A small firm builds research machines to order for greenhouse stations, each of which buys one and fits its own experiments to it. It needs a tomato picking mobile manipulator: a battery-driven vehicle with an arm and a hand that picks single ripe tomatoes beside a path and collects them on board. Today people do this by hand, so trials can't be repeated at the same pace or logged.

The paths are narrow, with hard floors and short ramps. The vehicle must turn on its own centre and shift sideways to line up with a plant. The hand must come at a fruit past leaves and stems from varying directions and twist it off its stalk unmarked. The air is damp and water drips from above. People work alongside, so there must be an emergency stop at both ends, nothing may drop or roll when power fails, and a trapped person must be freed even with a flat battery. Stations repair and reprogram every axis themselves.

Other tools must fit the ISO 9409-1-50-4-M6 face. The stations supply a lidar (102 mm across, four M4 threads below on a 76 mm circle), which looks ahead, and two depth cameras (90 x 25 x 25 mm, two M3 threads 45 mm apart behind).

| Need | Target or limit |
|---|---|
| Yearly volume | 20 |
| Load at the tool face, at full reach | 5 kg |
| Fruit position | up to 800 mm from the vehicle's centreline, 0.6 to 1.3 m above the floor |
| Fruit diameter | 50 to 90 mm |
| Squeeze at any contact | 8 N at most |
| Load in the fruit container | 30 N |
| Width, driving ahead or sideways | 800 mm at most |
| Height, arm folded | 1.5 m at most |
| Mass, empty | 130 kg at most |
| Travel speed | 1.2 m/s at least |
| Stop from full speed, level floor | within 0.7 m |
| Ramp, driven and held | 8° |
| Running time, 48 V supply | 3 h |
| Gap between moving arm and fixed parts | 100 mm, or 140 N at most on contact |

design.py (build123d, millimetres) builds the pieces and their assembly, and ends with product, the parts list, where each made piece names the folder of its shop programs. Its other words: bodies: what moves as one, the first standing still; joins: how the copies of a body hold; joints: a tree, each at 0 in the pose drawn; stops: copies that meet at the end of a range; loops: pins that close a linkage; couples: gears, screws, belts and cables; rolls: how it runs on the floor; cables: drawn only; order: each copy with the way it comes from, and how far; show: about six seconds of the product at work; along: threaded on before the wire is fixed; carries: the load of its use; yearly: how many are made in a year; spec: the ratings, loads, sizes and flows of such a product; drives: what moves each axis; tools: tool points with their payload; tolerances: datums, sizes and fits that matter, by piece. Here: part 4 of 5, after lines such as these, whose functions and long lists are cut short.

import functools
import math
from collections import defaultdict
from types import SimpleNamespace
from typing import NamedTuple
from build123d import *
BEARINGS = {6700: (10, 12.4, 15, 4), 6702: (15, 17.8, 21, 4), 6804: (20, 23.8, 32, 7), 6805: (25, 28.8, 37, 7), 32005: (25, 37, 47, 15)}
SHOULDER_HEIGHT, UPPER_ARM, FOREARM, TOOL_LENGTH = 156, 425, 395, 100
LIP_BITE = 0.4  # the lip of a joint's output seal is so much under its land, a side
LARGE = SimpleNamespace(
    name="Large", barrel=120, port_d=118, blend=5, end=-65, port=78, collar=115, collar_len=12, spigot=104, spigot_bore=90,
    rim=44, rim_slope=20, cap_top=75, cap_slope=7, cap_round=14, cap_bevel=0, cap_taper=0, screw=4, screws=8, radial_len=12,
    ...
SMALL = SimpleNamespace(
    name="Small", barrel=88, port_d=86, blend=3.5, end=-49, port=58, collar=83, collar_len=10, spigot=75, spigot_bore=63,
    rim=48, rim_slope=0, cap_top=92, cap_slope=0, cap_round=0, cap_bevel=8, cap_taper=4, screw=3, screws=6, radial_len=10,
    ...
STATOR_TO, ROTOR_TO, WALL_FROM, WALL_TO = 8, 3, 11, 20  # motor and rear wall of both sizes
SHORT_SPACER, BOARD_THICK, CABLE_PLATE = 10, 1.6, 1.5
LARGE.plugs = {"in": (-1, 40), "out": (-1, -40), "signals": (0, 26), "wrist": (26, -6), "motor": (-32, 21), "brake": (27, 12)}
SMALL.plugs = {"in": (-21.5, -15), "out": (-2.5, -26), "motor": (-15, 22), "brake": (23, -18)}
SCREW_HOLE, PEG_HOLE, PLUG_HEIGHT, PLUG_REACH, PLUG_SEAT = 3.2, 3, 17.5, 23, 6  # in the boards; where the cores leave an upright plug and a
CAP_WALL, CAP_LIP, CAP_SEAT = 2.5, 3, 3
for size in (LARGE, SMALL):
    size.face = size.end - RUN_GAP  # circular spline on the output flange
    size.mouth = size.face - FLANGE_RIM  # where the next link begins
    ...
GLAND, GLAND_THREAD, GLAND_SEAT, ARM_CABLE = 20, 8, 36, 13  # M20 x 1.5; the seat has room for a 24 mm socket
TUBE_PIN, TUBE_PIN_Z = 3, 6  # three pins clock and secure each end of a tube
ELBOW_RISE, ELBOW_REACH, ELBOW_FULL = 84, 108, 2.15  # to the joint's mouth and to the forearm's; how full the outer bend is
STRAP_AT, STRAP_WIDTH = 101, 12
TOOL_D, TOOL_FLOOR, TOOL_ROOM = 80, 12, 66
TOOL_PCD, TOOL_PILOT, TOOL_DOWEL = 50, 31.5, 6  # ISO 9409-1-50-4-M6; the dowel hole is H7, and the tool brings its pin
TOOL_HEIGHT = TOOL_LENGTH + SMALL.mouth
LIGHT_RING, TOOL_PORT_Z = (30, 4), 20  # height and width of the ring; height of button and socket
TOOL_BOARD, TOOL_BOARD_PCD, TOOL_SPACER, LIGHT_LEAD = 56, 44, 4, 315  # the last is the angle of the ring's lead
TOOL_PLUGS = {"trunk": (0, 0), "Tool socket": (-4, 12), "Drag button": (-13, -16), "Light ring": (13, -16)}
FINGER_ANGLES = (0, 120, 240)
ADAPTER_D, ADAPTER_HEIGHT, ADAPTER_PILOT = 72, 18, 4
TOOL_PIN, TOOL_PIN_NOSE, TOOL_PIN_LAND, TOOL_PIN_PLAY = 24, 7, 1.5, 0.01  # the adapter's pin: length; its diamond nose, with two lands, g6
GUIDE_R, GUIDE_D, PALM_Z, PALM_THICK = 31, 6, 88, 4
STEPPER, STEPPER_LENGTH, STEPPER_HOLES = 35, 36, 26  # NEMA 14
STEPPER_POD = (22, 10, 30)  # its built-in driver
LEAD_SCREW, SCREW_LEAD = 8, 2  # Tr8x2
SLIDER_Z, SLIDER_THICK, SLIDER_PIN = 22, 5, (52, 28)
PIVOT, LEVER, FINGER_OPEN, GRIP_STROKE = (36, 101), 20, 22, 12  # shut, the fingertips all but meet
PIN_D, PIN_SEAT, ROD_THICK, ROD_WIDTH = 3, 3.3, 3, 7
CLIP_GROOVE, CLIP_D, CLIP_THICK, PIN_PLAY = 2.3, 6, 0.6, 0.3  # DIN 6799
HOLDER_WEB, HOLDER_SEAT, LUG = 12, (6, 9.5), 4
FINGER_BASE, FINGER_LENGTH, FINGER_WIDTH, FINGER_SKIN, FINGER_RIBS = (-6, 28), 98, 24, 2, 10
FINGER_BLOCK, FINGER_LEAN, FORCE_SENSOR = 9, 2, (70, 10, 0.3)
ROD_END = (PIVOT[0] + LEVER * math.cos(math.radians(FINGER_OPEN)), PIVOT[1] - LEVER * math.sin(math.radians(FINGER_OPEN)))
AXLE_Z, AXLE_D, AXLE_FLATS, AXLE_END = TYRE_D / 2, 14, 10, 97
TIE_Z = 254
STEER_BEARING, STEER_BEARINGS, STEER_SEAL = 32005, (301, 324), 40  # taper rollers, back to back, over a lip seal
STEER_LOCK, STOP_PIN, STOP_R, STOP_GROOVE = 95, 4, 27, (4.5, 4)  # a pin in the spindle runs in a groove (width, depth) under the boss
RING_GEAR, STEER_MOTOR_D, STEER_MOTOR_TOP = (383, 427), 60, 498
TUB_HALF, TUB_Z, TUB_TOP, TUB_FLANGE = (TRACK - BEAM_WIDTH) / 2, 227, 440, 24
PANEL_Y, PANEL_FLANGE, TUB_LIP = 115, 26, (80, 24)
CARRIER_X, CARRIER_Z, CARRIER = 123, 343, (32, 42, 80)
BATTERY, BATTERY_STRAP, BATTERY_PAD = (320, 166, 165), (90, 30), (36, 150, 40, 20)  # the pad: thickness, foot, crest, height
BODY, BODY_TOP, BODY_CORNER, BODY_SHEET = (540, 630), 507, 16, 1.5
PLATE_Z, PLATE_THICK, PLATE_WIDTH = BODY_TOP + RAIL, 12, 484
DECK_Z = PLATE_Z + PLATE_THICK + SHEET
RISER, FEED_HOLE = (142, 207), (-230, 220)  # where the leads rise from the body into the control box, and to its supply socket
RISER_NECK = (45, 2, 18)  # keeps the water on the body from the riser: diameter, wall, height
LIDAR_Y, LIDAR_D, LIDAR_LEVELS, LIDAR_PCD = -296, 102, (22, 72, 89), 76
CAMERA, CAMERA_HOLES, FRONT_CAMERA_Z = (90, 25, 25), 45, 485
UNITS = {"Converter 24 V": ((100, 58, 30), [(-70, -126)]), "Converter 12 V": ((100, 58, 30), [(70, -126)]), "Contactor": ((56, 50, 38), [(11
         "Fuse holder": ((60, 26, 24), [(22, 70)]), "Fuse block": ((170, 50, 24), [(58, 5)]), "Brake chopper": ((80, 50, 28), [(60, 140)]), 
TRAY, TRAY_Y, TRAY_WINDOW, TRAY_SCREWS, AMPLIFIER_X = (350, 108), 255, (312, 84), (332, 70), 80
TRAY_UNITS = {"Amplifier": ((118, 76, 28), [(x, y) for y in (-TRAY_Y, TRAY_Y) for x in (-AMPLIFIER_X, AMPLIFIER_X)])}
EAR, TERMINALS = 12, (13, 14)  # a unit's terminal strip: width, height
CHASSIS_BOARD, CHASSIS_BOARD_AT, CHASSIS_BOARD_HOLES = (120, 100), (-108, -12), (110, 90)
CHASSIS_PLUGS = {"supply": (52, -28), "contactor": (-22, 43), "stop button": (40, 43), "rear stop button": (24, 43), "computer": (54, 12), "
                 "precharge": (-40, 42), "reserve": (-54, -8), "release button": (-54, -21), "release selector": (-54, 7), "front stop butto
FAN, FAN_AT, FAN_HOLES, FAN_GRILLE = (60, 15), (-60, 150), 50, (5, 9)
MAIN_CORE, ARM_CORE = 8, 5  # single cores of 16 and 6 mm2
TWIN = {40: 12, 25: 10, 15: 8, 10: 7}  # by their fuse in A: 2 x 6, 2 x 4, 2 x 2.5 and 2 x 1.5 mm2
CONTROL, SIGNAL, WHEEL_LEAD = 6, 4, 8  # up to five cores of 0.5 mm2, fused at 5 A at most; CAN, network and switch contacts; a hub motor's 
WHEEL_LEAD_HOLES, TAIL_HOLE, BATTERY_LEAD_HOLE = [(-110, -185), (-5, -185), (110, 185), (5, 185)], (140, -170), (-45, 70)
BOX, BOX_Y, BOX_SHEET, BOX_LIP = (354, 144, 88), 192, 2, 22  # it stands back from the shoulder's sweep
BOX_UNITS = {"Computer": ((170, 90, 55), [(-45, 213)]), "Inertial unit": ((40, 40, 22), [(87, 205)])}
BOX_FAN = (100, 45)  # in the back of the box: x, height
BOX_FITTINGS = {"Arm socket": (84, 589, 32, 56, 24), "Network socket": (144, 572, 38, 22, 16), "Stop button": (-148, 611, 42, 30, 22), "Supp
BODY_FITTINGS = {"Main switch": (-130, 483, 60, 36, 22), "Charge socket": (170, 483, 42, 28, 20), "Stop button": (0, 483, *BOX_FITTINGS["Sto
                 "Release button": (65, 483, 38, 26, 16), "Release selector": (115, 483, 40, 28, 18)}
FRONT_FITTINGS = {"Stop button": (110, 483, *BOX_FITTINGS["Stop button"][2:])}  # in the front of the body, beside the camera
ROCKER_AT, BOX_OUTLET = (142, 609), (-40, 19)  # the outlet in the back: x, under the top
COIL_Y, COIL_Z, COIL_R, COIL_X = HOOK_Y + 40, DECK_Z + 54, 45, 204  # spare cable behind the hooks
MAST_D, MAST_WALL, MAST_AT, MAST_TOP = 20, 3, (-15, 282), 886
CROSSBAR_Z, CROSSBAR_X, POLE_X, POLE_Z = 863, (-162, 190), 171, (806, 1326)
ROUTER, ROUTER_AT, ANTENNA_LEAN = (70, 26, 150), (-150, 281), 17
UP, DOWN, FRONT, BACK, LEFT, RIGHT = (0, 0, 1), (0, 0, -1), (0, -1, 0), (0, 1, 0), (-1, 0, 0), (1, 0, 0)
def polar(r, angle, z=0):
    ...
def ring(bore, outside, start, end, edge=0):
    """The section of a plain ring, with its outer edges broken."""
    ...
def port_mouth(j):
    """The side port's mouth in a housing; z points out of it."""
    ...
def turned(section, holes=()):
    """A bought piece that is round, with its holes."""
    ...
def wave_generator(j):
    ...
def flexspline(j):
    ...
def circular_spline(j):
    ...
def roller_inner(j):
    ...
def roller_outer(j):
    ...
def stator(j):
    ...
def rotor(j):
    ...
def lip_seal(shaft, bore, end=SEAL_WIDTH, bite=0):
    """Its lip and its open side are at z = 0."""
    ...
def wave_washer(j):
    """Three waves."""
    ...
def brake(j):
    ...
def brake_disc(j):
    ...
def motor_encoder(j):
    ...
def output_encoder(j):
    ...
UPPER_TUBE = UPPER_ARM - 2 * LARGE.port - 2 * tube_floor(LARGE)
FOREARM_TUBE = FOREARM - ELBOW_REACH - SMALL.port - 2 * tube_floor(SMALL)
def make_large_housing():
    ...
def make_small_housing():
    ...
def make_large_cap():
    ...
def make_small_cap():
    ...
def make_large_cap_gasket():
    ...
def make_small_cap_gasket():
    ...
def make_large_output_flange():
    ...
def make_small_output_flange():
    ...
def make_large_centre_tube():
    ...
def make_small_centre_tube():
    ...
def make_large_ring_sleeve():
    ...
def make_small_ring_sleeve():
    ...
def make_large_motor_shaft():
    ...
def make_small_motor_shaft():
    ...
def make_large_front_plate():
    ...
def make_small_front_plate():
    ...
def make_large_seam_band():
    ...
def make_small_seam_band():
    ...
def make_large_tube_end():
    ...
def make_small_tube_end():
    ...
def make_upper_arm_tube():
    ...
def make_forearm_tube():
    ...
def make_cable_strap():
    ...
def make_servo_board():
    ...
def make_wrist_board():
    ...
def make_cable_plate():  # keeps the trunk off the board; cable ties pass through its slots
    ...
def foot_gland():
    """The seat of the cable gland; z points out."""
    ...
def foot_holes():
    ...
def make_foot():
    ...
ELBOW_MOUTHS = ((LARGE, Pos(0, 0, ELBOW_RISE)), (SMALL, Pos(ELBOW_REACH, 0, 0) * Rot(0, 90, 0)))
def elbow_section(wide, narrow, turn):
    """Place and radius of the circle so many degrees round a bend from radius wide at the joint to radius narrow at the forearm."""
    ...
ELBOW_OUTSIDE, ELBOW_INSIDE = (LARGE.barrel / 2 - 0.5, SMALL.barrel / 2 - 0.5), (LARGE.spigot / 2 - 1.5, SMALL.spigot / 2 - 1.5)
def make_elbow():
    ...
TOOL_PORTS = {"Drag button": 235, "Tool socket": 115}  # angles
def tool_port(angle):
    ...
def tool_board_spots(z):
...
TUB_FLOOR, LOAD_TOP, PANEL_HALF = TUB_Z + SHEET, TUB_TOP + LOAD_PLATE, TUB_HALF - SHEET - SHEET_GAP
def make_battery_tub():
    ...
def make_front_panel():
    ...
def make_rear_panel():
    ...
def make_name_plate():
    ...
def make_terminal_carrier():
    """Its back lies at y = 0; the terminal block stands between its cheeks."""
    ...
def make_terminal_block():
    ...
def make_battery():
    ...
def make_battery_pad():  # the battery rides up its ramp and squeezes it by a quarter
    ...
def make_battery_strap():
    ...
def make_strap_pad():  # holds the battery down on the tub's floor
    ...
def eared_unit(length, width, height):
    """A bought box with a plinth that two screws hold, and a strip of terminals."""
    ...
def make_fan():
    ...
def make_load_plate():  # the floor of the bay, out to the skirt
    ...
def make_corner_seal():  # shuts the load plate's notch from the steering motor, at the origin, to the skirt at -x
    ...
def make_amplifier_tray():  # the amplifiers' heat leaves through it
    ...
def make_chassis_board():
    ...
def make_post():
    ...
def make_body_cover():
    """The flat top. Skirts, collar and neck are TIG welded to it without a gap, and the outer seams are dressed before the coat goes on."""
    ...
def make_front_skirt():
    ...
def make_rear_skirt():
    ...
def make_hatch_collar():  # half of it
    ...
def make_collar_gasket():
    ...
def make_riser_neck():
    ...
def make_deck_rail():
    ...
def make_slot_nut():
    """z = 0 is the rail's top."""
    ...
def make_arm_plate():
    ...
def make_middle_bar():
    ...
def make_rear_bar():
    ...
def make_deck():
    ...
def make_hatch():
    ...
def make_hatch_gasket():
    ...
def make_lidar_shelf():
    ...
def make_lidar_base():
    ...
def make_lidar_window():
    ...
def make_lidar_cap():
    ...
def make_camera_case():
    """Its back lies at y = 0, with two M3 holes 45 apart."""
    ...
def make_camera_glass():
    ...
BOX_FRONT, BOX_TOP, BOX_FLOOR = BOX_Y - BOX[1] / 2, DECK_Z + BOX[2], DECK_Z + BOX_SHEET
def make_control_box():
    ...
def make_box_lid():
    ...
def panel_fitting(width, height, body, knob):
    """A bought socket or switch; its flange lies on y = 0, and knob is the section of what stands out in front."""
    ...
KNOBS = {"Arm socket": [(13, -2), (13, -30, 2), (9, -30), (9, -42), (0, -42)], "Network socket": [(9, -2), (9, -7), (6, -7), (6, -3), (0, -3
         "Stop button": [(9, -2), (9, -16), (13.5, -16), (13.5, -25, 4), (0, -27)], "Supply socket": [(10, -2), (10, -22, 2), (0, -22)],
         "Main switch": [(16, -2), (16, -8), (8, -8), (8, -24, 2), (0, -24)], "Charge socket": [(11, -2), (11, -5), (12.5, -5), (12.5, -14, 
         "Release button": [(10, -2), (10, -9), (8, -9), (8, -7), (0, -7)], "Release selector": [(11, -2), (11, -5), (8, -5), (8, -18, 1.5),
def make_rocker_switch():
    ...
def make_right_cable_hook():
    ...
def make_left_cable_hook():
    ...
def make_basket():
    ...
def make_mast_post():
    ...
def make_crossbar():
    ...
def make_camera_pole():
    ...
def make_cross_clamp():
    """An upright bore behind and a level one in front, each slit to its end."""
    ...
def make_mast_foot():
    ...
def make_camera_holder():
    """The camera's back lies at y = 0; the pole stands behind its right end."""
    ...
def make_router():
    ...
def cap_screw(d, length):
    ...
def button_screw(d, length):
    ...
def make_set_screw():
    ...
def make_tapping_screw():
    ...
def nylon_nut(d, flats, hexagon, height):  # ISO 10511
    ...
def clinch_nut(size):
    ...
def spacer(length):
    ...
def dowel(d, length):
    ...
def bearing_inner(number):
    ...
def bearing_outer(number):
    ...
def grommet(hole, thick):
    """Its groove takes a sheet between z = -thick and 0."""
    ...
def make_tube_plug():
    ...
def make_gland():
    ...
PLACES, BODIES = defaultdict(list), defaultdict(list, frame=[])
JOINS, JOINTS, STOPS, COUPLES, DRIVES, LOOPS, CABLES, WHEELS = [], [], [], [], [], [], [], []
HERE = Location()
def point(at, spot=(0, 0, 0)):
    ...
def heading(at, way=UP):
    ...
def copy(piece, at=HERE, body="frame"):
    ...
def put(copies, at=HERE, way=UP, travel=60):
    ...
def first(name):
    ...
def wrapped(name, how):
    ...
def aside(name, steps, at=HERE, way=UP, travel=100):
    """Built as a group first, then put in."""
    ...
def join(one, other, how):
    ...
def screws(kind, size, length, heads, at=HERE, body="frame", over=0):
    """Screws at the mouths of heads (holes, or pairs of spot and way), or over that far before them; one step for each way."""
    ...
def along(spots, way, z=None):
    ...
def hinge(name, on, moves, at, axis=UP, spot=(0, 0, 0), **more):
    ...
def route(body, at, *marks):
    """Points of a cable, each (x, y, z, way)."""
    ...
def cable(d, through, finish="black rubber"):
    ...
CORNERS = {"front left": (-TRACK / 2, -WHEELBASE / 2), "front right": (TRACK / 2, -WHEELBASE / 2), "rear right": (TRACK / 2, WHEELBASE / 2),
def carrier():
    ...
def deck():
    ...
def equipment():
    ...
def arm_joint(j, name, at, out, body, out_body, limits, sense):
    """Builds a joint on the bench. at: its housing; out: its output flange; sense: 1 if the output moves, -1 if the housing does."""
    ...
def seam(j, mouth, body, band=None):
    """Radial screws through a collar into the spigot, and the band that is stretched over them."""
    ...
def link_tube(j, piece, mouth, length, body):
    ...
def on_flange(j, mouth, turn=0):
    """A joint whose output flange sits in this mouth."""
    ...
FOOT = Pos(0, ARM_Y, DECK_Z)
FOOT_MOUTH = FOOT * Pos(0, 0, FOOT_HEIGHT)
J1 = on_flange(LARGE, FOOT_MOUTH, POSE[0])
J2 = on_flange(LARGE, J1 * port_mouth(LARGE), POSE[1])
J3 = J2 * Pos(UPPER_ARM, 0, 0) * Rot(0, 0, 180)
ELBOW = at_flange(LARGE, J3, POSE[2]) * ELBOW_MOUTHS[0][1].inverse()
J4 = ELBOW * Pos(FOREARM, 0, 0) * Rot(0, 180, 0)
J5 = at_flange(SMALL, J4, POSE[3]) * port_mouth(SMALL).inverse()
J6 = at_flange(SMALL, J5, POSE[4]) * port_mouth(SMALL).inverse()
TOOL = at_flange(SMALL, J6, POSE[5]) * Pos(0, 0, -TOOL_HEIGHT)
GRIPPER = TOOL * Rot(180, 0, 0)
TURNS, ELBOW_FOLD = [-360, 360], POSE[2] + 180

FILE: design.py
def arm():
    mouths = [FOOT_MOUTH, J1 * port_mouth(LARGE), ELBOW * ELBOW_MOUTHS[0][1], J5 * port_mouth(SMALL), J6 * port_mouth(SMALL), TOOL * Pos(0, 0, TOOL_HEIGHT)]
    table = [(LARGE, "base", J1, "shoulder link", "frame", TURNS, -1), (LARGE, "shoulder", J2, "upper arm", "shoulder link", TURNS, -1),
             (LARGE, "elbow", J3, "upper arm", "forearm", [-160 - ELBOW_FOLD, 160 - ELBOW_FOLD], 1), (SMALL, "wrist 1", J4, "forearm", "wrist link 1", TURNS, 1),
             (SMALL, "wrist 2", J5, "wrist link 1", "wrist link 2", TURNS, 1), (SMALL, "wrist 3", J6, "wrist link 2", "hand", TURNS, 1)]
    bench = [arm_joint(j, name, at, on_flange(j, mouth), *rest) for (j, name, at, *rest), mouth in zip(table, mouths)]
    steps = bench[0] + aside("shoulder joint", bench[1], J2, UP, 30) + seam(LARGE, mouths[1], "shoulder link")
    steps += link_tube(LARGE, "Upper arm tube", J2 * port_mouth(LARGE), UPPER_TUBE, "upper arm") + aside("elbow joint", bench[2], J3, LEFT, 30) + seam(LARGE, J3 * port_mouth(LARGE), "upper arm")
    strap = copy("Cable strap", J3 * Pos(STRAP_AT, 0, 0) * Rot(0, 90, 0), "upper arm")
    join(strap, "Upper arm tube-1", "tie")
    steps += [wrapped(strap, "wound"), put(copy("Elbow", ELBOW, "forearm"), J3, DOWN, 30)] + seam(LARGE, mouths[2], "forearm")
    steps += link_tube(SMALL, "Forearm tube", ELBOW * ELBOW_MOUTHS[1][1], FOREARM_TUBE, "forearm") + aside("wrist 1 joint", bench[3], J4, LEFT, 30) + seam(SMALL, J4 * port_mouth(SMALL), "forearm")
    steps += aside("wrist 2 joint", bench[4], J4, DOWN, 30) + seam(SMALL, mouths[3], "wrist link 1", "Wrist seam band")
    steps += aside("wrist 3 joint", bench[5], J5, DOWN, 30) + seam(SMALL, mouths[4], "wrist link 2", "Wrist seam band")
    flange_, light = copy("Tool flange", TOOL, "hand"), copy("Light ring", TOOL * Pos(0, 0, LIGHT_RING[0]), "hand")
    join(light, flange_, "glue")
    tool = [first(flange_), put(light, TOOL, DOWN, 40)] + [put(copy(piece, TOOL * tool_port(a), "hand"), TOOL * tool_port(a), UP, 15) for piece, a in TOOL_PORTS.items()]
    board_z = TOOL_FLOOR + TOOL_SPACER
    tool += [put([copy("Board spacer", TOOL * Pos(*spot), "hand") for spot in tool_board_spots(TOOL_FLOOR)], TOOL, UP, 40), put(copy("Tool board", TOOL * Pos(0, 0, board_z), "hand"), TOOL, UP, 40),
             *screws("Cap", 3, 12, along(tool_board_spots(board_z + BOARD_THICK), DOWN), TOOL, "hand")]
    steps += aside("tool flange", tool, J6, DOWN, 30) + seam(SMALL, mouths[5], "hand") + gripper()
    gland = FOOT * foot_gland()
    return [put(copy("Foot", FOOT), travel=20), *screws("Cap", 8, 35, foot_holes()[:4], FOOT), put(copy("Cable gland", gland), gland, UP, 15), *aside("arm", steps, travel=40), *seam(LARGE, FOOT_MOUTH, "frame")]


def gripper():
    """Built and tried on the bench, then plugged into the adapter and held by two radial screws."""
    at = GRIPPER
    adapter, pin = copy("Adapter", at, "hand"), copy("Dowel pin 6x24", at * Pos(*polar(TOOL_PCD / 2, 180, -TOOL_PIN_NOSE)), "hand")
    join(pin, adapter, "press")
    on_arm = [*aside("adapter", [first(adapter), put(pin, at, DOWN, 25)], at, UP, 25), *screws("Cap", 6, 16, adapter_holes()[:4], at, "hand")]
    steps = [first(copy("Gripper base", at, "hand")), put([copy("Guide post", at * Pos(*spot), "hand") for spot in guide_spots(ADAPTER_HEIGHT)], at, UP, 10),
             *screws("Countersunk", 3, 10, gripper_base_holes()[:3], at, "hand")]
    palm, slider = copy("Palm", at, "hand"), copy("Slider", at, "slider")
    motor = [copy("Stepper", at, "hand"), copy("Lead screw", at, "lead screw"), copy("Lead nut", at, "slider")]
    bench = [first(palm), put(motor, at, DOWN, 15), *screws("Countersunk", 3, 8, along(stepper_spots(PALM_Z + PALM_THICK), DOWN), at, "hand"),
             put(slider, at, DOWN, 30), *screws("Button", 3, 10, along(NUT_SPOTS, UP), at, "slider")]
    pad = copy("Palm pad", at * Pos(0, 0, PALM_Z + PALM_THICK), "hand")
    join(pad, palm, "glue")
    steps += [*aside("palm", bench, at, UP, 80), *screws("Countersunk", 3, 10, along(guide_spots(PALM_Z + PALM_THICK), DOWN), at, "hand"), put(pad, at, UP, 25)]
    JOINTS.append({"name": "grip", "type": "slide", "on": "hand", "moves": "slider", "at": point(at, (0, 0, SLIDER_Z)), "axis": heading(at), "range": [0, GRIP_STROKE]})
    hinge("lead screw", "hand", "lead screw", at)
    COUPLES.append({"follows": "lead screw", "drive": "grip", "ratio": -360 / SCREW_LEAD, "between": motor[1:], "unit": True})
    DRIVES.append({"joint": "grip", "by": motor[:2], "rated": 90, "peak": 130, "speed": 10})
    for k, angle in enumerate(FINGER_ANGLES, 1):
        side, finger, rod = at * Rot(0, 0, angle), f"finger {k}", f"rod {k}"
        tilted = side * Pos(PIVOT[0], 0, PIVOT[1]) * Rot(0, FINGER_OPEN, 0)
        holder, fin = copy("Finger holder", tilted, finger), copy("Finger", tilted, finger)
        bench = [first(holder), put(fin, tilted, UP, 10), put([copy("Tapping screw", tilted * Pos(*spot) * Rot(180, 0, 0), finger) for spot in FINGER_SCREWS], tilted, DOWN, 15)]
        if angle == FINGER_ANGLES[-1]:  # the three fingers press alike, so one sensor stops the stepper at 5 N, wherever the fruit lies
            face = tilted * Location(Plane((FINGER_BASE[0], 0, HOLDER_SEAT[1] + FINGER_BLOCK), x_dir=(FINGER_LEAN, 0, FINGER_LENGTH - FINGER_BLOCK), z_dir=(FINGER_BLOCK - FINGER_LENGTH, 0, FINGER_LEAN)))
            film = copy("Force sensor", face, finger)
            join(film, fin, "glue")
            bench.append(put(film, face, UP, 5))
            cable(1.5, route(finger, face, (3, FORCE_SENSOR[1] / 2, 0.8, BACK)) + route(finger, tilted, (-2, -17, 10, DOWN)) + route("hand", side, (42, -20, PALM_Z - 10, DOWN), (62, -14, SLIDER_Z, (0.5, 0.3, -1)))
                  + route("hand", TOOL * tool_port(TOOL_PORTS["Tool socket"]), (0, 0, 18, DOWN), (0, 0, 4, DOWN)))
        steps += aside(finger, bench, tilted, UP, 25)
        lying = side * Location(Plane((SLIDER_PIN[0], ROD_THICK / 2, SLIDER_PIN[1]), x_dir=(ROD_END[0] - SLIDER_PIN[0], 0, ROD_END[1] - SLIDER_PIN[1]), z_dir=FRONT))
        steps.append(put(copy("Pull rod", lying, rod), side, (1, 0, -0.3), 25))
        for (x, z), piece, grip, body in ((PIVOT, "Pivot pin", PALM_SPAN, "hand"), (SLIDER_PIN, "Rod pin", HOLDER_WEB, "slider"), (ROD_END, "Rod pin", HOLDER_WEB, finger)):
            seat = side * Location(Plane((x, -grip / 2, z), x_dir=RIGHT, z_dir=BACK))
            pin, clip = copy(piece, seat, body), copy("Pin clip", seat * Pos(0, 0, grip + PIN_PLAY), body)
            join(clip, pin, "snap")
            steps += [put(pin, seat, DOWN, round(grip + 4)), put(clip, seat, RIGHT, 6)]
        hinge(finger, "hand", finger, side, BACK, (PIVOT[0], 0, PIVOT[1]))
        hinge(rod, "slider", rod, side, BACK, (SLIDER_PIN[0], 0, SLIDER_PIN[1]))
        LOOPS.append({"between": [rod, finger], "at": point(side, (ROD_END[0], 0, ROD_END[1])), "axis": heading(side, BACK)})
    return on_arm + aside("gripper", steps, at, UP, 25) + screws("Countersunk", 4, 30, coupling_spots(ADAPTER_D), at, "hand")


ORDER = carrier() + deck() + arm() + equipment()


# ---------------------------------------------------------------- cables
# Rails (a twin lead holds its load's plus and minus; the minus bar is in the fuse block)
#   48 V, in 16 mm2: battery - 80 A fuse - main switch - contactor's inlet - fuse block. From there both converters (10 A, 1.5 mm2) and the capped charge socket (15 A, 2.5 mm2).
#   48 V switched: contactor - fuse block - four amplifiers (25 A each, 4 mm2), brake chopper (15 A, 2.5 mm2), and by the red lead, the control box and the grey cable to the arm (40 A, 6 mm2).
#     The chassis board charges this rail through 22 ohm between two 3 A ways before it closes the contactor, and measures it, which also shows a welded contact. The chopper holds it under 57 V.
#     At full speed and peak torque a large joint draws 19 A and a wrist 5 A. The hardest move (shoulder 180, elbow 90, base 70 N m, all at full speed) takes 38 A.
#   24 V, 10 A, 1.5 mm2: converter - chassis board (10 A fuse), which also keeps the standby battery charged.
#   24 V armed: behind the board's two stop relays - contactor's coil and amplifiers' enable (1 A), joints' enable and tool board (2 A).
#   24 V for the brakes: from 24 V armed, or from the standby battery while the release button is held - amplifiers' logic and wheel brakes (3 A), joints' logic and arm brakes (3 A).
#   12 V, 10 A, 1.5 mm2: converter - lower fan (1 A fuse in its lead) and computer, which passes it on to its own fan, router, lidar and inertial unit. 5 V: the computer's USB ports - both cameras.
# Loads
#   Hub motor with its encoder and brake: channel 1 and the brake output of the corner's amplifier, by the wrapped lead through the axle. The front encoders also have test terminals on the front panel.
#   Steering motor with its multi-turn absolute encoder, which needs no homing: channel 2 of that amplifier.
#   One CAN line runs from the amplifiers by the chassis board and the computer through the joints to the tool board and the stepper.
#   It ends in 120 ohm on the tool board and in the rear left amplifier, the only one whose terminator is switched on.
#   Arm motors, brakes and both encoders: the board of their joint. One trunk with 48 V, both 24 V rails and CAN runs from board to board: loose PTFE cores that twist in the
#   centre tubes, and get their plug's housing once they are threaded. To the elbow each pole has 2 x 2.5 mm2 in Mega-Fit plugs; behind the elbow's 15 A fuse,
#   2 x 0.75 mm2 in Micro-Fit plugs; only 24 V armed and CAN go on to the tool board. Drawn as one cable
#   Light ring, drag button and tool socket (24 V, 1 A fuse): the tool board. Gripper stepper with its built-in driver, and the finger's force sensor: the tool socket, so their leads cross no arm joint.
# Stop and release
#   Stop buttons, on the control box and in the body's front and rear, in series: each channel holds one stop relay. The chassis board sees a button at once, and every drive halts under power, shuts its brake and
#   keeps its torque until the brake has bitten (20 ms, with the suppressor across its coil). After 0.8 s the relays' capacitors have run down and 24 V armed falls, whatever the controllers do:
#   the contactor opens, every drive's gates are off and no brake can be lifted from it.
#   Release, at the rear, also with a stop button pressed or the main battery flat: the selector picks one arm joint, or the four wheels, and that brake is lifted for as long as the button is held.
#   This feed enables no drive. The joint's board lets the brake bite again whenever the joint runs faster than 10 degrees a second, so a link sinks and doesn't fall.
# Limits that the controller keeps
#   The carrier travels only with the arm folded, and the tool moves at 1 m/s at most: with 5 kg at full side reach the restoring moment is then 1.7 times the tipping moment.
#   Until power cuts on the first machine have shown that no wheel lifts at more, the tool moves at 0.25 m/s at most. Before each ramp down the carrier slows to 0.4 m/s.
#   The shoulder passes about 40 mm from the basket's rim, 66 from the control box, 80 from its stop button and 21 over the lidar. Within 100 mm of these the base stops when it meets 140 N there: 28 N m over its model, 19 at the lidar.
#   The folded hand's fingertips pass 10 mm over the basket. Within 100 mm of it the shoulder, the elbow and the wrist stop at 140 N too.
#   The computer stores each arm joint's turn when the brakes close, and the encoders give the angle within it.
RED, GREY, BLUE_LEAD, YELLOW = "red rubber", "#55585c rubber", "blue rubber", "yellow rubber"
LOW, MIDDLE, HIGH = (LOAD_TOP + z for z in (39, 46, 55))  # levels at which the leads cross the bay
FUSE_WAYS = {"precharge": -56, "arm": -46, "minus": -35, "front left": -25, "charge": -15, "rear left": -5, "converters": 4.5, "rear right": 14, "chopper": 24, "front right": 34, "switched": 44, "inlet": 54}


def fixed(*marks):
    return route("frame", HERE, *marks)


def laid(d, *corners):
    """The points of a lead that runs straight from corner to corner, and turns each on three diameters."""
    spots = [Vector(spot) for spot in corners]
    ways = [(b - a).normalized() for a, b in zip(spots, spots[1:])]
    marks = [(spots[0], ways[0])]
    for spot, before, after in zip(spots[1:], ways, ways[1:]):
        reach = 3 * d * math.tan(math.radians(before.get_angle(after)) / 2)
        marks += [(spot - before * reach, before), (spot + after * reach, after)]
    marks.append((spots[-1], ways[-1]))
    return [(*spot, tuple(way)) for k, (spot, way) in enumerate(marks) if k == 0 or (spot - marks[k - 1][0]).length > 0.01]


def lead(d, corners, finish="black rubber"):
    cable(d, fixed(*laid(d, *corners)), finish)


def bridge(start, end, level, *over):
    """Corners: up from one terminal, along at this level by the points over, and down or up to the other."""
    return [start, *((*spot[:2], level) for spot in (start, *over, end)), end]


def terminal(piece, shift=0, k=0):
    """The top of a unit's terminal strip."""
    ((_, width, _), places), floor = next((table[piece], z) for table, z in ((UNITS, LOAD_TOP), (TRAY_UNITS, TUB_TOP), (BOX_UNITS, BOX_FLOOR)) if piece in table)
    x, y = places[k]
    return (x + shift, y + (width - TERMINALS[0]) / 2 * (1 if y < -PANEL_Y else -1), floor + TERMINALS[1])


def fuse_way(name):
    return terminal("Fuse block", FUSE_WAYS[name])


def board_plug(name):
    x, y = CHASSIS_PLUGS[name]
    return (CHASSIS_BOARD_AT[0] + x, CHASSIS_BOARD_AT[1] + y, LOAD_TOP + SHORT_SPACER + BOARD_THICK)


def coil(x, step, start, end):
    """Spare length beside the control box, which moves on by step at each turn; the angles run from the top toward the rear."""
    sense, marks = math.copysign(1, end - start), []
    for angle in range(start, end + int(sense), 45 * int(sense)):
        up, back, _ = polar(1, angle)
        marks.append((x + step * abs(angle - start) / 360, COIL_Y + COIL_R * back, COIL_Z + COIL_R * up, (step / (2 * math.pi * COIL_R), sense * up, -sense * back)))
    return marks

def carrier_cables():
    (hole_x, hole_y), pack = BATTERY_LEAD_HOLE, TUB_FLOOR + BATTERY[2] + 7
    from_pack = lambda shift, end, level, *over: [(hole_x + shift, 12, pack), *bridge((hole_x + shift, hole_y, pack), end, level, *over)]

    def to_rear(start, piece, level, *over, shift=0):
        x, z = shift - BODY_FITTINGS[piece][0], BODY_FITTINGS[piece][1]
        return [*bridge(start, (x, TRAY_Y - 15, z), level, *over)[:-1], (x, TRAY_Y + 15, z), (x, BODY[1] / 2 - 24, z)]

    lead(MAIN_CORE, from_pack(5, terminal("Fuse holder", -12), LOW), RED)
    lead(MAIN_CORE, from_pack(-5, fuse_way("minus"), LOW, (hole_x + 5, hole_y - 34)))
    lead(MAIN_CORE, to_rear(terminal("Fuse holder", 12), "Main switch", HIGH, (100, 170), shift=-5), RED)
    lead(MAIN_CORE, to_rear(terminal("Contactor", 15), "Main switch", HIGH, (182, 130), (180, 205), shift=5), RED)
    lead(MAIN_CORE, bridge(terminal("Contactor", 5), fuse_way("inlet"), LOW), RED)
    lead(MAIN_CORE, bridge(terminal("Contactor", -5), fuse_way("switched"), LOW), RED)
    lead(TWIN[15], to_rear(fuse_way("charge"), "Charge socket", HIGH, (-30, 130), (-110, 215)))
    lead(TWIN[15], bridge(fuse_way("chopper"), terminal("Brake chopper", 14), LOW), RED)
    lead(TWIN[10], bridge(fuse_way("converters"), terminal("Converter 12 V", -10), LOW), RED)
    lead(TWIN[10], bridge(terminal("Converter 12 V", -20), terminal("Converter 24 V", 25), LOW - 3), RED)
    lead(TWIN[10], bridge(terminal("Converter 24 V", 14), board_plug("supply"), LOW), RED)
    lead(CONTROL, bridge(board_plug("precharge"), fuse_way("precharge"), MIDDLE, (-125, -12)), RED)
    lead(CONTROL, bridge(board_plug("reserve"), terminal("Standby battery", -30), LOW - 6, (-172, 20)), RED)
    lead(CONTROL, to_rear(board_plug("release button"), "Release button", MIDDLE, (-188, -10), (-175, 130), (-110, 195)), YELLOW)
    lead(SIGNAL, to_rear(board_plug("release selector"), "Release selector", HIGH, (-145, 40), (-160, 190)), YELLOW)
    lead(CONTROL, to_rear(board_plug("rear stop button"), "Stop button", LOW - 3, (-74, 70), (-74, 150), (-10, 200)), YELLOW)
    x, z = FRONT_FITTINGS["Stop button"][:2]
    lead(CONTROL, [*bridge(board_plug("front stop button"), (x, 15 - TRAY_Y, z), HIGH)[:-1], (x, -TRAY_Y - 15, z), (x, 24 - BODY[1] / 2, z)], YELLOW)
    lead(SIGNAL, bridge(board_plug("contactor"), terminal("Contactor", -15), LOW - 7, (-115, 46), (60, 46)), BLUE_LEAD)
    lead(2, bridge(terminal("Converter 12 V", -28), (FAN_AT[0] + 20, FAN_AT[1] - 27, LOAD_TOP + FAN[1]), LOW - 11, (-25, -50), (-25, 110)))
    outlets = [board_plug("amplifiers")] + [terminal("Amplifier", 14, k) for k in (0, 1, 3)]
    for start, k, over in zip(outlets, (0, 1, 3, 2), ([(-140, -100), (-125, -205)], [(-48, -203), (48, -203)], [(178, -100), (178, 100)], [(70, 203), (-70, 203)])):
        lead(CONTROL, bridge(start, terminal("Amplifier", -14, k), LOW - 9, *over), GREY)
    for name, (x, y) in CORNERS.items():
        k, inward, end = (x > 0) + 2 * (y > 0), -math.copysign(1, x), math.copysign(1, y)
        lead(TWIN[25], bridge(fuse_way(name), terminal("Amplifier", 30 * inward, k), MIDDLE), RED)
        motor, way_in = (x + inward * STEER_MOTOR_D / 2, y, STEER_MOTOR_TOP - 18), terminal("Amplifier", -35 * inward, k)
        lead(CONTROL, [motor, (x + inward * 48, y, motor[2]), (*way_in[:2], motor[2]), way_in])
        half = Rot(0, 0, 180 * (y > 0))  # the rear leads hang as the front ones do
        hole_at = WHEEL_LEAD_HOLES[(x * y < 0) + 2 * (y > 0)]
        hang = ([(-104, -196, 402, (0.7, -0.2, -0.7)), (-28, -220, 335, DOWN), (-75, -240, 302, (-1, -0.2, -0.15)), (-135, -255, 287, (-1, -0.1, -0.5))] if x * y > 0
                else [(-5, -240, 374, (0.1, -1, -0.5)), (63, -330, 372, (1, -0.3, -0.1)), (132, -310, 343, (0.7, 0.6, -0.6))])
        fork = Pos(x, y, 0) * Rot(0, 0, 180 * (x > 0))
        loop = [(74, 0, TIE_Z + 14, DOWN), (74, 0, TIE_Z - 10, DOWN), (112, 0, 175, (0.4, 0, -1)), (117, 0, 143, (-0.2, 0, -1)), (AXLE_END + 4, 0, AXLE_Z, LEFT), (AXLE_END - 30, 0, AXLE_Z, LEFT)]
        cable(WHEEL_LEAD, fixed(*laid(WHEEL_LEAD, *bridge(terminal("Amplifier", 0, k), (*hole_at, TUB_TOP - 6), LOW - 4))) + route("frame", half, *hang) + route(name + " fork", fork, *loop))
    for side in (-1, 1):  # encoder tails on the terminal blocks
        start = (side * CARRIER_X, -PANEL_Y - CARRIER[1] + 6, CARRIER_Z + 35)
        cable(2.5, fixed((*start, FRONT), (start[0] - side * 8, -170, 398, UP), *laid(2.5, *bridge((side * TAIL_HOLE[0], TAIL_HOLE[1], TUB_TOP - 4), terminal("Amplifier", side * 24, (side + 1) // 2), LOW - 14))), RED)


def deck_cables():
    riser = lambda a, b, z=BODY_TOP: (RISER[0] + a, RISER[1] + b, z)
    port = lambda shift: terminal("Computer", shift)
    lane, aisle = port(0)[1], BOX_FRONT + 42  # in the control box: along the computer's terminals, and behind the fittings

    def to_fitting(start, piece, level, *over, up=0):
        x, z = BOX_FITTINGS[piece][0], BOX_FITTINGS[piece][1] + up
        return [*bridge(start, over[-1], level, *over[:-1])[:-1], (x, aisle, z), (x, BOX_FRONT + 24, z)]

    def rising(start, level, over, inside):
        """From the bay through the riser; inside begins over it."""
        return bridge(start, inside[0], level, *over)[:-1] + inside[1:]

    lead(TWIN[10], rising(terminal("Converter 12 V", 25), LOW, [(160, -60), (160, 150)], bridge(riser(8, -4), port(-14), 602, (65, lane))), RED)
    lead(SIGNAL, rising(board_plug("computer"), LOW - 9, [(-15, 10), (-15, 140), (20, 176)], bridge(riser(-8, -6), port(-24), 611, (50, lane))), GREY)
    lead(CONTROL, rising(board_plug("stop button"), LOW - 3, [(-64, 95), (-12, 112), (15, 180)], to_fitting(riser(0, -1), "Stop button", 618, (100, aisle))), YELLOW)
    lead(CONTROL, rising(board_plug("arm"), LOW - 8, [(-40, -62), (166, -45), (168, 130)], to_fitting(riser(1, -10), "Arm socket", 596, (110, 185), up=7)), YELLOW)
    for up, finish in ((-7, RED), (-1, "black rubber")):
        (x, z), (to_x, to_z) = (BOX_FITTINGS[piece][:2] for piece in ("Supply socket", "Arm socket"))
        lead(ARM_CORE, [(x, BOX_FRONT + 24, z + up + 4), (x, aisle - 3, z + up + 4), (to_x, aisle - 3, to_z + up), (to_x, BOX_FRONT + 24, to_z + up)], finish)
    lead(SIGNAL, to_fitting(port(12), "Network socket", 580, (120, lane)), BLUE_LEAD)
    lead(SIGNAL, bridge(port(4), terminal("Inertial unit"), 586, (55, lane)), GREY)
    lead(SIGNAL, [*bridge(port(-4), (BOX_FITTINGS["Arm socket"][0] - 7, lane), 593)[:-1], (BOX_FITTINGS["Arm socket"][0] - 7, BOX_FRONT + 24, 593)], GREY)
    lead(2, [*bridge(port(-46), (ROCKER_AT[0] + 3.5, aisle), 630)[:-1], (ROCKER_AT[0] + 3.5, BOX_FRONT + 28, ROCKER_AT[1]), (ROCKER_AT[0] + 3.5, BOX_FRONT + 17, ROCKER_AT[1])])
    lead(2, bridge(port(-50), (BOX_FAN[0] - 20, BOX_FRONT + BOX[1] - 10, DECK_Z + BOX_FAN[1] + FAN[0] / 2), BOX_TOP - 6))
    # front camera and lidar: under the deck, round the collar, and up over the riser's neck
    under, over_neck = BODY_TOP + 4, BODY_TOP + RISER_NECK[2] + 7
    cable(3.5, fixed((-CAMERA[0] / 2 - 12, -BODY[1] / 2 - 8, FRONT_CAMERA_Z, LEFT), (-135, -322, 493, (-1, 0, 0.2)), (-176, -318.5, 509.5, (-0.4, 0.8, 0.4)),
                     *laid(3.5, (-178, -290, under), (-178, 130, under), (70, 195, under), (100, 208, over_neck), riser(-8, 4, over_neck), *bridge(riser(-8, 4), port(-39), 623)[1:])))
    cable(5, fixed((LIDAR_D / 2 + 20, LIDAR_Y, PLATE_Z + 12, RIGHT), (120, -285, 543, (1, 0.7, -0.4)),
                   *laid(5, (140, -255, 525), (176, -100, under), (176, 130, under), (176, 175, over_neck), riser(6, 7, over_neck), *bridge(riser(6, 7), port(-32), 617)[1:])), "#d0d0d0 rubber")
    # through the back of the control box: the router, and the mast camera, whose lead is tied down the pole and the mast and not on to the arm
    outlet_z, behind = BOX_TOP - BOX_OUTLET[1], MAST_AT[1] + 13
    out = lambda shift, a, y: bridge(port(shift), (BOX_OUTLET[0] + a, y), outlet_z, (BOX_OUTLET[0] + a, 235))[:-1]
    lead(SIGNAL, [*out(-58.5, -3, ROUTER_AT[1]), (ROUTER_AT[0] + ROUTER[0] / 2, ROUTER_AT[1], outlet_z)], BLUE_LEAD)
    lens = PLACES["Camera holder"][0]
    cable(3.5, fixed(*laid(3.5, *out(-54, 3, behind - 10), (MAST_AT[0] - 13, behind - 5, 700)), (MAST_AT[0] - 5, behind, 770, (0.1, 0, 1)), (MAST_AT[0] + 6, behind + 4, 815, (0.3, 0.5, 1)), (40, behind + 24, CROSSBAR_Z - 6, RIGHT),
                     (125, behind + 24, CROSSBAR_Z + 2, RIGHT), (POLE_X - 16, behind - 6, 925, (0, -0.3, 1)), (POLE_X - 9, MAST_AT[1] - 9, 985, (0.05, -0.1, 1)), (154, 270, 1110, (-0.2, 0, 1)), (125, 282, 1185, (-1, 0.4, 0.7)), (68, 325, 1225, (-0.6, 0.5, 1)))
          + route("frame", lens, (-CAMERA[0] / 2 - 24, -8, -4, (1, 0, 0.6)), (-CAMERA[0] / 2 - 12, -8, 0, RIGHT)))
    # the red supply lead and the arm's cable, with their spare lengths
    d, (x, z) = TWIN[40], BOX_FITTINGS["Supply socket"][:2]
    feed = [*bridge(fuse_way("arm"), (-100, 140), LOAD_TOP + 50, (-50, 25))[:-1], (-165, FEED_HOLE[1], BODY_TOP - 39), (*FEED_HOLE, BODY_TOP - 39), (*FEED_HOLE, DECK_Z + 30)]
    spare = coil(-COIL_X, -13, -90, -1125)
    cable(d, fixed(*laid(d, *feed), (-222, COIL_Y + 12, COIL_Z + 57, (0.2, -1, 0.1)), *spare, *laid(d, spare[-1][:3], (-262, 60, 592), (x, 60, z), (x, BOX_FRONT - 22, z))[1:]), "#c8304c rubber")
    d, (x, z), gland = ARM_CABLE, BOX_FITTINGS["Arm socket"][:2], point(FOOT * foot_gland())
    spare = coil(COIL_X + 42, -14, 0, 900)
    cable(d, fixed(*laid(d, (x, BOX_FRONT - 42, z), (x, 36, z), (252, 45, 605), (250, 100, 635)), *spare,
                   *laid(d, spare[-1][:3], (205, 50, DECK_Z + 7), (190, -20, DECK_Z + 9), (150, gland[1], gland[2]), gland)[1:]), GREY)


def arm_cables():
    """The trunk comes up each centre tube to the board, and leaves by the window and the side port."""
    def tube(j, body, at, plug="in"):
        (x, y), top, crest = j.plugs[plug], j.board_top, j.cap_top - CAP_WALL - 3
        if plug == "wrist":
            turn = [(0, 0, top + 6, UP), (x / 2 + 2, y / 2, crest + 2, (x, y, 0)), (x, y, top + PLUG_HEIGHT, (x, y, -30)), (x, y, top + PLUG_SEAT, DOWN)]
        elif j is LARGE:
            turn = [(-2, 0, top, UP), (20, 0, crest + 1, RIGHT), (40, 20, top + 14, (-0.1, 1, -0.3)), (x + PLUG_REACH, y, top + 7, LEFT), (x + PLUG_SEAT, y, top + 7, LEFT)]
        else:
            turn = [(0, 0, top + 12, UP), (x / 2, y / 2, crest, (x, y, 0)), (x, y, top + PLUG_HEIGHT, DOWN), (x, y, top + PLUG_SEAT, DOWN)]
        return route(body, at, (0, 0, j.face - j.web, UP), *turn)

    def port(j, body, at):
        (x, y), top, window = j.plugs["out"], j.board_top, (WALL_TO + j.spigot / 2 - 2.5) / 2
        if j is LARGE:
            return route(body, at, (x + PLUG_SEAT, y, top + 7, RIGHT), (x + PLUG_REACH, y, top + 7, RIGHT), (41, -21, top + 8, (0.2, 1, -0.1)), (46, -3, top - 2, (0.4, 0.6, -0.8)), (57, 0, window, (0.7, 0, -0.7)), (61, 0, 14, DOWN))
        return route(body, at, (x, y, top + PLUG_SEAT, UP), (x, y, top + PLUG_HEIGHT, UP), (13, -15, top + 26, (1, 0.8, 0)), (32, 0, top + 8, DOWN), (33, 0, window + 14, DOWN), (40.5, 0, window, (1, 0, -0.7)), (44, 0, 12, DOWN))

    mouth = lambda j, body, at: route(body, at, (j.port + 10, 0, 0, RIGHT))
    back = lambda points: [[body, spot, [-v for v in way]] for body, spot, way in points[::-1]]
    cable(LARGE.trunk, route("frame", FOOT * foot_gland(), (0, 0, 0, DOWN), (0, 0, -40, DOWN)) + route("frame", FOOT, (0, 0, 62, UP)) + tube(LARGE, "shoulder link", J1), GREY)
    cable(LARGE.trunk, port(LARGE, "shoulder link", J1) + tube(LARGE, "upper arm", J2), GREY)
    cable(LARGE.trunk, port(LARGE, "upper arm", J2) + mouth(LARGE, "upper arm", J2) + back(port(LARGE, "upper arm", J3) + mouth(LARGE, "upper arm", J3)), GREY)
    bend, _ = elbow_section(*ELBOW_INSIDE, 45)
    cable(SMALL.trunk, back(tube(LARGE, "upper arm", J3, "wrist")) + route("forearm", ELBOW * bend, (0, 0, 0, DOWN)) + route("forearm", ELBOW, (ELBOW_REACH, 0, 0, RIGHT))
          + back(port(SMALL, "forearm", J4) + mouth(SMALL, "forearm", J4)), GREY)
    cable(SMALL.trunk, back(tube(SMALL, "forearm", J4)) + back(port(SMALL, "wrist link 1", J5)), GREY)
    cable(SMALL.trunk, back(tube(SMALL, "wrist link 1", J5)) + back(port(SMALL, "wrist link 2", J6)), GREY)
    # in the large joints the cores for 24 V and CAN branch off to plugs of their own
    exit_z, seat_z = LARGE.board_top + PLUG_HEIGHT, LARGE.board_top + PLUG_SEAT
    signals = [(12, 20, exit_z + 4.5, (-1, 0.5, 0)), (*LARGE.plugs["signals"], exit_z, (-1, 0.5, -1.5)), (*LARGE.plugs["signals"], seat_z, DOWN)]
    for body, at in (("shoulder link", J1), ("upper arm", J2)):
        cable(2, route(body, at, (20, 0, exit_z + 3.5, (0.5, 1, 0)), *signals), GREY)
        cable(2, route(body, at, (*LARGE.plugs["wrist"], seat_z, UP), (*LARGE.plugs["wrist"], exit_z, UP), (35, -8, exit_z + 6, RIGHT), (46, -5, LARGE.board_top - 4, DOWN)), GREY)
    cable(2, route("upper arm", J3, (46, -5, LARGE.board_top - 4, UP), (36, 8, exit_z + 4, (-1, 0.5, 0.1)), *signals), GREY)
    plug = lambda name: route("hand", TOOL, (*TOOL_PLUGS[name], TOOL_FLOOR + TOOL_SPACER + BOARD_THICK + PLUG_SEAT, DOWN))
    cable(3, back(tube(SMALL, "wrist link 2", J6)) + plug("trunk"), GREY)
    for piece, angle in TOOL_PORTS.items():
        cable(2, route("hand", TOOL * tool_port(angle), (0, 0, -9, DOWN)) + route("hand", TOOL, (*polar(math.hypot(*TOOL_PLUGS[piece]) + 4, angle, 30), polar(-1, angle))) + plug(piece), BLUE_LEAD)
    spot, way = light_lead_hole()[:2]
    cable(1.5, route("hand", TOOL, (*spot, way), (*polar(TOOL_ROOM / 2 - 4, LIGHT_LEAD, spot[2]), way)) + plug("Light ring"), BLUE_LEAD)
    # the stepper's four-core lead (24 V and CAN) goes round the back of the adapter to the tool socket
    pod, round_adapter = STEPPER / 2 + STEPPER_POD[1], [(*polar(ADAPTER_D / 2 + 4, angle, 7), polar(1, angle - 90)) for angle in (45, 0, -45)]
    cable(SIGNAL, route("hand", GRIPPER, (0, pod, PALM_Z - 20, BACK), (0, pod + 28, PALM_Z - 45, DOWN), (10, 50, 14, (1, -0.4, -0.6)), *round_adapter, (-12, -66, -6, (-1, -0.2, -0.7)))
          + route("hand", TOOL * tool_port(TOOL_PORTS["Tool socket"]), (0, 0, 16, DOWN), (0, 0, 4, DOWN)))
    # A spare lead for a camera at the wrist lies capped on the forearm and ends in a red socket by the strap. It passes over the elbow's axis, so its loop allows the elbow's whole range.
    hug, radius = elbow_section(*ELBOW_OUTSIDE, 40)
    skin, socket = radius + 1.5, [(116, 55, -131, (1, 0, 1.1)), (129, 55, -116, (1, 0, 1.1))]
    cable(3, route("forearm", ELBOW, (FOREARM - SMALL.port - 6, -45.5, 0, LEFT), (ELBOW_REACH + 10, -45.5, 0, LEFT))
          + route("forearm", ELBOW * hug, (0, -skin - 1, 0, (-1, 0, 0.3)), (-0.71 * skin, -0.71 * skin, 0, (-1, 1, 0)), (-skin, 0, 0, BACK), (-radius + 4, 60, 0, (0.15, 1, 0))) + route("upper arm", J3, socket[0]))
    cable(7, route("upper arm", J3, *socket), RED)
    cable(3, route("upper arm", J3, socket[1], (151, 52, -87, (0, -0.4, 1)), (STRAP_AT + 18, 18, -53, (-1, -0.6, 0.3)), (STRAP_AT - 2, 8, -48.5, LEFT)))


carrier_cables()
deck_cables()
arm_cables()


def copies(piece, shape):
    return [at * shape for at in PLACES[piece]]


if __name__ == "__main__":
    assembly = Compound(children=[
        *copies("Battery tub", make_battery_tub()),  # Battery tub
        *copies("Clinch nut M4", clinch_nut(4)),  # Clinch nut M4
        *copies("Side beam", make_side_beam()),  # Side beam
        *copies("Post", make_post()),  # Post
        *copies("Battery pad", make_battery_pad()),  # Battery pad
        *copies("Battery", make_battery()),  # Battery
        *copies("Battery strap", make_battery_strap()),  # Battery strap
        *copies("Strap pad", make_strap_pad()),  # Strap pad
        *copies("Front panel", make_front_panel()),  # Front panel
        *copies("Name plate", make_name_plate()),  # Name plate
        *copies("Terminal carrier", make_terminal_carrier()),  # Terminal carrier
        *copies("Terminal block", make_terminal_block()),  # Terminal block
        *copies("Rear panel", make_rear_panel()),  # Rear panel
        *copies("Clinch nut M3", clinch_nut(3)),  # Clinch nut M3
        *copies("Main switch", panel_fitting(*BODY_FITTINGS["Main switch"][2:], KNOBS["Main switch"])),  # Main switch
        *copies("Charge socket", panel_fitting(*BODY_FITTINGS["Charge socket"][2:], KNOBS["Charge socket"])),  # Charge socket
        *copies("Release button", panel_fitting(*BODY_FITTINGS["Release button"][2:], KNOBS["Release button"])),  # Release button
        *copies("Release selector", panel_fitting(*BODY_FITTINGS["Release selector"][2:], KNOBS["Release selector"])),  # Release selector
        *copies("Bearing boss", make_bearing_boss()),  # Bearing boss
        *copies("Spindle", make_spindle()),  # Spindle
        *copies("Bearing 32005 inner ring", taper_cone()),  # Bearing 32005 inner ring
        *copies("Bearing 32005 outer ring", taper_cup()),  # Bearing 32005 outer ring
        *copies("Steering seal", lip_seal(STEER_SEAL, BEARINGS[STEER_BEARING][2])),  # Steering seal
        *copies("Stop pin", dowel(STOP_PIN, 10)),  # Stop pin
        *copies("Locknut", make_locknut()),  # Locknut
        *copies("Gearbox flange", make_gearbox_flange()),  # Gearbox flange
        *copies("Gearbox ring gear", make_ring_gear()),  # Gearbox ring gear
        *copies("Steering motor", make_steering_motor()),  # Steering motor
        *copies("Gearbox output", make_gearbox_output()),  # Gearbox output
        *copies("Fork crown", make_fork_crown()),  # Fork crown
        *copies("Fork leg", make_fork_leg()),  # Fork leg
        *copies("Hub stator", make_hub_stator()),  # Hub stator
        *copies("Hub shell", make_hub_shell()),  # Hub shell
        *copies("Hub brake", make_hub_brake()),  # Hub brake
        *copies("Hub brake disc", make_hub_brake_disc()),  # Hub brake disc
        *copies("Tyre", make_tyre()),  # Tyre
        *copies("Axle washer", turned(ring(15, 28, 0, 2.5))),  # Axle washer
        *copies("Axle nut", nylon_nut(AXLE_D, 21, 12.8, 17)),  # Axle nut
        *copies("Cable tie", make_cable_tie()),  # Cable tie
        *copies("Load plate", make_load_plate()),  # Load plate
        *copies("Corner seal", make_corner_seal()),  # Corner seal
        *copies("Grommet 16x4", grommet(16, 4)),  # Grommet 16x4
        *copies("Grommet 30x4", grommet(30, 4)),  # Grommet 30x4
        *copies("Grommet 8x4", grommet(8, 4)),  # Grommet 8x4
        *copies("Converter 24 V", eared_unit(*UNITS["Converter 24 V"][0])),  # Converter 24 V
        *copies("Converter 12 V", eared_unit(*UNITS["Converter 12 V"][0])),  # Converter 12 V
        *copies("Contactor", eared_unit(*UNITS["Contactor"][0])),  # Contactor
        *copies("Fuse holder", eared_unit(*UNITS["Fuse holder"][0])),  # Fuse holder
        *copies("Fuse block", eared_unit(*UNITS["Fuse block"][0])),  # Fuse block
        *copies("Brake chopper", eared_unit(*UNITS["Brake chopper"][0])),  # Brake chopper
        *copies("Standby battery", eared_unit(*UNITS["Standby battery"][0])),  # Standby battery
        *copies("Amplifier tray", make_amplifier_tray()),  # Amplifier tray
        *copies("Amplifier", eared_unit(*TRAY_UNITS["Amplifier"][0])),  # Amplifier
        *copies("Fan", make_fan()),  # Fan
        *copies("Short spacer", spacer(SHORT_SPACER)),  # Short spacer
        *copies("Chassis board", make_chassis_board()),  # Chassis board
        *copies("Body cover", make_body_cover()),  # Body cover
        *copies("Front skirt", make_front_skirt()),  # Front skirt
        *copies("Rear skirt", make_rear_skirt()),  # Rear skirt
        *copies("Hatch collar", make_hatch_collar()),  # Hatch collar
        *copies("Riser neck", make_riser_neck()),  # Riser neck
        *copies("Grommet 36x1.5", grommet(36, 1.5)),  # Grommet 36x1.5
        *copies("Grommet 17x1.5", grommet(17, 1.5)),  # Grommet 17x1.5
        *copies("Camera case", make_camera_case()),  # Camera case
        *copies("Camera glass", make_camera_glass()),  # Camera glass
        *copies("Washer M3", turned(ring(3.2, 7, 0, 0.5))),  # Washer M3
        *copies("Deck rail", make_deck_rail()),  # Deck rail
        *copies("Slot nut", make_slot_nut()),  # Slot nut
        *copies("Arm plate", make_arm_plate()),  # Arm plate
        *copies("Dowel pin 6x20", dowel(6, 20)),  # Dowel pin 6x20
        *copies("Lidar shelf", make_lidar_shelf()),  # Lidar shelf
        *copies("Lidar base", make_lidar_base()),  # Lidar base
        *copies("Lidar window", make_lidar_window()),  # Lidar window
        *copies("Lidar cap", make_lidar_cap()),  # Lidar cap
        *copies("Middle bar", make_middle_bar()),  # Middle bar
        *copies("Rear bar", make_rear_bar()),  # Rear bar
        *copies("Deck", make_deck()),  # Deck
        *copies("Collar gasket", make_collar_gasket()),  # Collar gasket
        *copies("Grommet 17x2", grommet(17, 2)),  # Grommet 17x2
        *copies("Hatch", make_hatch()),  # Hatch
        *copies("Hatch gasket", make_hatch_gasket()),  # Hatch gasket
        *copies("Large housing", make_large_housing()),  # Large housing
        *copies("Large stator", stator(LARGE)),  # Large stator
        *copies("Large motor shaft", make_large_motor_shaft()),  # Large motor shaft
        *copies("Large rotor", rotor(LARGE)),  # Large rotor
        *copies("Large front plate", make_large_front_plate()),  # Large front plate
        *copies("Bearing 6805 inner ring", bearing_inner(6805)),  # Bearing 6805 inner ring
        *copies("Bearing 6805 outer ring", bearing_outer(6805)),  # Bearing 6805 outer ring
        *copies("Large shaft seal", lip_seal(LARGE.journal, LARGE.seal)),  # Large shaft seal
        *copies("Large nose seal", lip_seal(LARGE.nose, LARGE.nose_seal)),  # Large nose seal
        *copies("Large output seal", lip_seal(LARGE.land, LARGE.gear, LARGE.output_seal, LIP_BITE)),  # Large output seal
        *copies("Large wave washer", wave_washer(LARGE)),  # Large wave washer
        *copies("Large wave generator", wave_generator(LARGE)),  # Large wave generator
        *copies("Large circular spline", circular_spline(LARGE)),  # Large circular spline
        *copies("Large flexspline", flexspline(LARGE)),  # Large flexspline
        *copies("Large roller outer ring", roller_outer(LARGE)),  # Large roller outer ring
        *copies("Large roller inner ring", roller_inner(LARGE)),  # Large roller inner ring
        *copies("Large output flange", make_large_output_flange()),  # Large output flange
        *copies("Large centre tube", make_large_centre_tube()),  # Large centre tube
        *copies("Bearing 6702 inner ring", bearing_inner(6702)),  # Bearing 6702 inner ring
        *copies("Bearing 6702 outer ring", bearing_outer(6702)),  # Bearing 6702 outer ring
        *copies("Large ring sleeve", make_large_ring_sleeve()),  # Large ring sleeve
        *copies("Large motor encoder", motor_encoder(LARGE)),  # Large motor encoder
        *copies("Large output encoder", output_encoder(LARGE)),  # Large output encoder
        *copies("Large brake", brake(LARGE)),  # Large brake
        *copies("Large brake disc", brake_disc(LARGE)),  # Large brake disc
        *copies("Long spacer", spacer(LARGE.spacer)),  # Long spacer
        *copies("Set screw", make_set_screw()),  # Set screw
        *copies("Sealing screw", cap_screw(3, 10)),  # Sealing screw
        *copies("Servo board", make_servo_board()),  # Servo board
        *copies("Cable plate", make_cable_plate()),  # Cable plate
        *copies("Grommet 20x1.5", grommet(20, CABLE_PLATE)),  # Grommet 20x1.5
        *copies("Large cap", make_large_cap()),  # Large cap
        *copies("Large cap gasket", make_large_cap_gasket()),  # Large cap gasket
        *copies("Small housing", make_small_housing()),  # Small housing
        *copies("Small stator", stator(SMALL)),  # Small stator
        *copies("Small motor shaft", make_small_motor_shaft()),  # Small motor shaft
        *copies("Small rotor", rotor(SMALL)),  # Small rotor
        *copies("Small front plate", make_small_front_plate()),  # Small front plate
        *copies("Bearing 6804 inner ring", bearing_inner(6804)),  # Bearing 6804 inner ring
        *copies("Bearing 6804 outer ring", bearing_outer(6804)),  # Bearing 6804 outer ring
        *copies("Small shaft seal", lip_seal(SMALL.journal, SMALL.seal)),  # Small shaft seal
        *copies("Small nose seal", lip_seal(SMALL.nose, SMALL.nose_seal)),  # Small nose seal
        *copies("Small output seal", lip_seal(SMALL.land, SMALL.gear, SMALL.output_seal, LIP_BITE)),  # Small output seal
        *copies("Small wave washer", wave_washer(SMALL)),  # Small wave washer
        *copies("Small wave generator", wave_generator(SMALL)),  # Small wave generator
        *copies("Small circular spline", circular_spline(SMALL)),  # Small circular spline
        *copies("Small flexspline", flexspline(SMALL)),  # Small flexspline
        *copies("Small roller outer ring", roller_outer(SMALL)),  # Small roller outer ring
        *copies("Small roller inner ring", roller_inner(SMALL)),  # Small roller inner ring
        *copies("Small output flange", make_small_output_flange()),  # Small output flange
        *copies("Small centre tube", make_small_centre_tube()),  # Small centre tube
        *copies("Bearing 6700 inner ring", bearing_inner(6700)),  # Bearing 6700 inner ring
        *copies("Bearing 6700 outer ring", bearing_outer(6700)),  # Bearing 6700 outer ring
        *copies("Small ring sleeve", make_small_ring_sleeve()),  # Small ring sleeve
        *copies("Small motor encoder", motor_encoder(SMALL)),  # Small motor encoder
        *copies("Small output encoder", output_encoder(SMALL)),  # Small output encoder
        *copies("Small brake", brake(SMALL)),  # Small brake
        *copies("Small brake disc", brake_disc(SMALL)),  # Small brake disc
        *copies("Wrist spacer", spacer(SMALL.spacer)),  # Wrist spacer
        *copies("Wrist board", make_wrist_board()),  # Wrist board
        *copies("Small cap", make_small_cap()),  # Small cap
        *copies("Small cap gasket", make_small_cap_gasket()),  # Small cap gasket
        *copies("Large seam band", make_large_seam_band()),  # Large seam band
        *copies("Upper arm tube", make_upper_arm_tube()),  # Upper arm tube

        *copies("Large tube end", make_large_tube_end()),  # Large tube end
        *copies("Cable strap", make_cable_strap()),  # Cable strap
        *copies("Elbow", make_elbow()),  # Elbow
        *copies("Forearm tube", make_forearm_tube()),  # Forearm tube
        *copies("Small tube end", make_small_tube_end()),  # Small tube end
        *copies("Small seam band", make_small_seam_band()),  # Small seam band
        *copies("Wrist seam band", make_small_seam_band()),  # Wrist seam band
        *copies("Dowel pin 3x16", dowel(TUBE_PIN, LARGE.tube_pin)),  # Dowel pin 3x16
        *copies("Dowel pin 3x6", dowel(TUBE_PIN, SMALL.tube_pin)),  # Dowel pin 3x6
        *copies("Tool flange", make_tool_flange()),  # Tool flange
        *copies("Light ring", make_light_ring()),  # Light ring
        *copies("Drag button", make_drag_button()),  # Drag button
        *copies("Tool socket", make_tool_socket()),  # Tool socket
        *copies("Board spacer", turned(ring(3.2, 6, 0, TOOL_SPACER))),  # Board spacer
        *copies("Tool board", make_tool_board()),  # Tool board
        *copies("Dowel pin 6x24", make_tool_pin()),  # Dowel pin 6x24
        *copies("Adapter", make_adapter()),  # Adapter
        *copies("Gripper base", make_gripper_base()),  # Gripper base
        *copies("Guide post", make_guide_post()),  # Guide post
        *copies("Palm", make_palm()),  # Palm
        *copies("Slider", make_slider()),  # Slider
        *copies("Stepper", make_stepper()),  # Stepper
        *copies("Lead screw", make_lead_screw()),  # Lead screw
        *copies("Lead nut", make_lead_nut()),  # Lead nut
        *copies("Palm pad", make_palm_pad()),  # Palm pad
        *copies("Finger holder", make_finger_holder()),  # Finger holder
        *copies("Finger", make_finger()),  # Finger
        *copies("Force sensor", make_force_sensor()),  # Force sensor
        *copies("Tapping screw", make_tapping_screw()),  # Tapping screw
        *copies("Pull rod", make_pull_rod()),  # Pull rod
        *copies("Pivot pin", clevis_pin(PALM_SPAN)),  # Pivot pin
        *copies("Rod pin", clevis_pin(HOLDER_WEB)),  # Rod pin
        *copies("Pin clip", make_pin_clip()),  # Pin clip
        *copies("Foot", make_foot()),  # Foot
        *copies("Cable gland", make_gland()),  # Cable gland
        *copies("Control box", make_control_box()),  # Control box
        *copies("Rocker switch", make_rocker_switch()),  # Rocker switch
        *copies("Computer", eared_unit(*BOX_UNITS["Computer"][0])),  # Computer
        *copies("Inertial unit", eared_unit(*BOX_UNITS["Inertial unit"][0])),  # Inertial unit
        *copies("Grommet 36x4", grommet(36, 4)),  # Grommet 36x4
        *copies("Grommet 22x2", grommet(22, 2)),  # Grommet 22x2
        *copies("Arm socket", panel_fitting(*BOX_FITTINGS["Arm socket"][2:], KNOBS["Arm socket"])),  # Arm socket
        *copies("Network socket", panel_fitting(*BOX_FITTINGS["Network socket"][2:], KNOBS["Network socket"])),  # Network socket
        *copies("Stop button", panel_fitting(*BOX_FITTINGS["Stop button"][2:], KNOBS["Stop button"])),  # Stop button
        *copies("Supply socket", panel_fitting(*BOX_FITTINGS["Supply socket"][2:], KNOBS["Supply socket"])),  # Supply socket
        *copies("Box lid", make_box_lid()),  # Box lid
        *copies("Left cable hook", make_left_cable_hook()),  # Left cable hook
        *copies("Right cable hook", make_right_cable_hook()),  # Right cable hook
        *copies("Router", make_router()),  # Router
        *copies("Mast foot", make_mast_foot()),  # Mast foot
        *copies("Mast post", make_mast_post()),  # Mast post
        *copies("Cross clamp", make_cross_clamp()),  # Cross clamp
        *copies("Crossbar", make_crossbar()),  # Crossbar
        *copies("Camera pole", make_camera_pole()),  # Camera pole
        *copies("Camera holder", make_camera_holder()),  # Camera holder
        *copies("Nut M4", nylon_nut(4, 7, 3.2, 5)),  # Nut M4
        *copies("Tube plug", make_tube_plug()),  # Tube plug
        *copies("Basket", make_basket()),  # Basket
        *copies("Button screw M3x6", button_screw(3, 6)),  # Button screw M3x6
        *copies("Button screw M3x10", button_screw(3, 10)),  # Button screw M3x10
        *copies("Button screw M4x6", button_screw(4, 6)),  # Button screw M4x6
        *copies("Button screw M4x8", button_screw(4, 8)),  # Button screw M4x8
        *copies("Button screw M4x10", button_screw(4, 10)),  # Button screw M4x10
        *copies("Button screw M4x16", button_screw(4, 16)),  # Button screw M4x16
        *copies("Cap screw M3x5", cap_screw(3, 5)),  # Cap screw M3x5
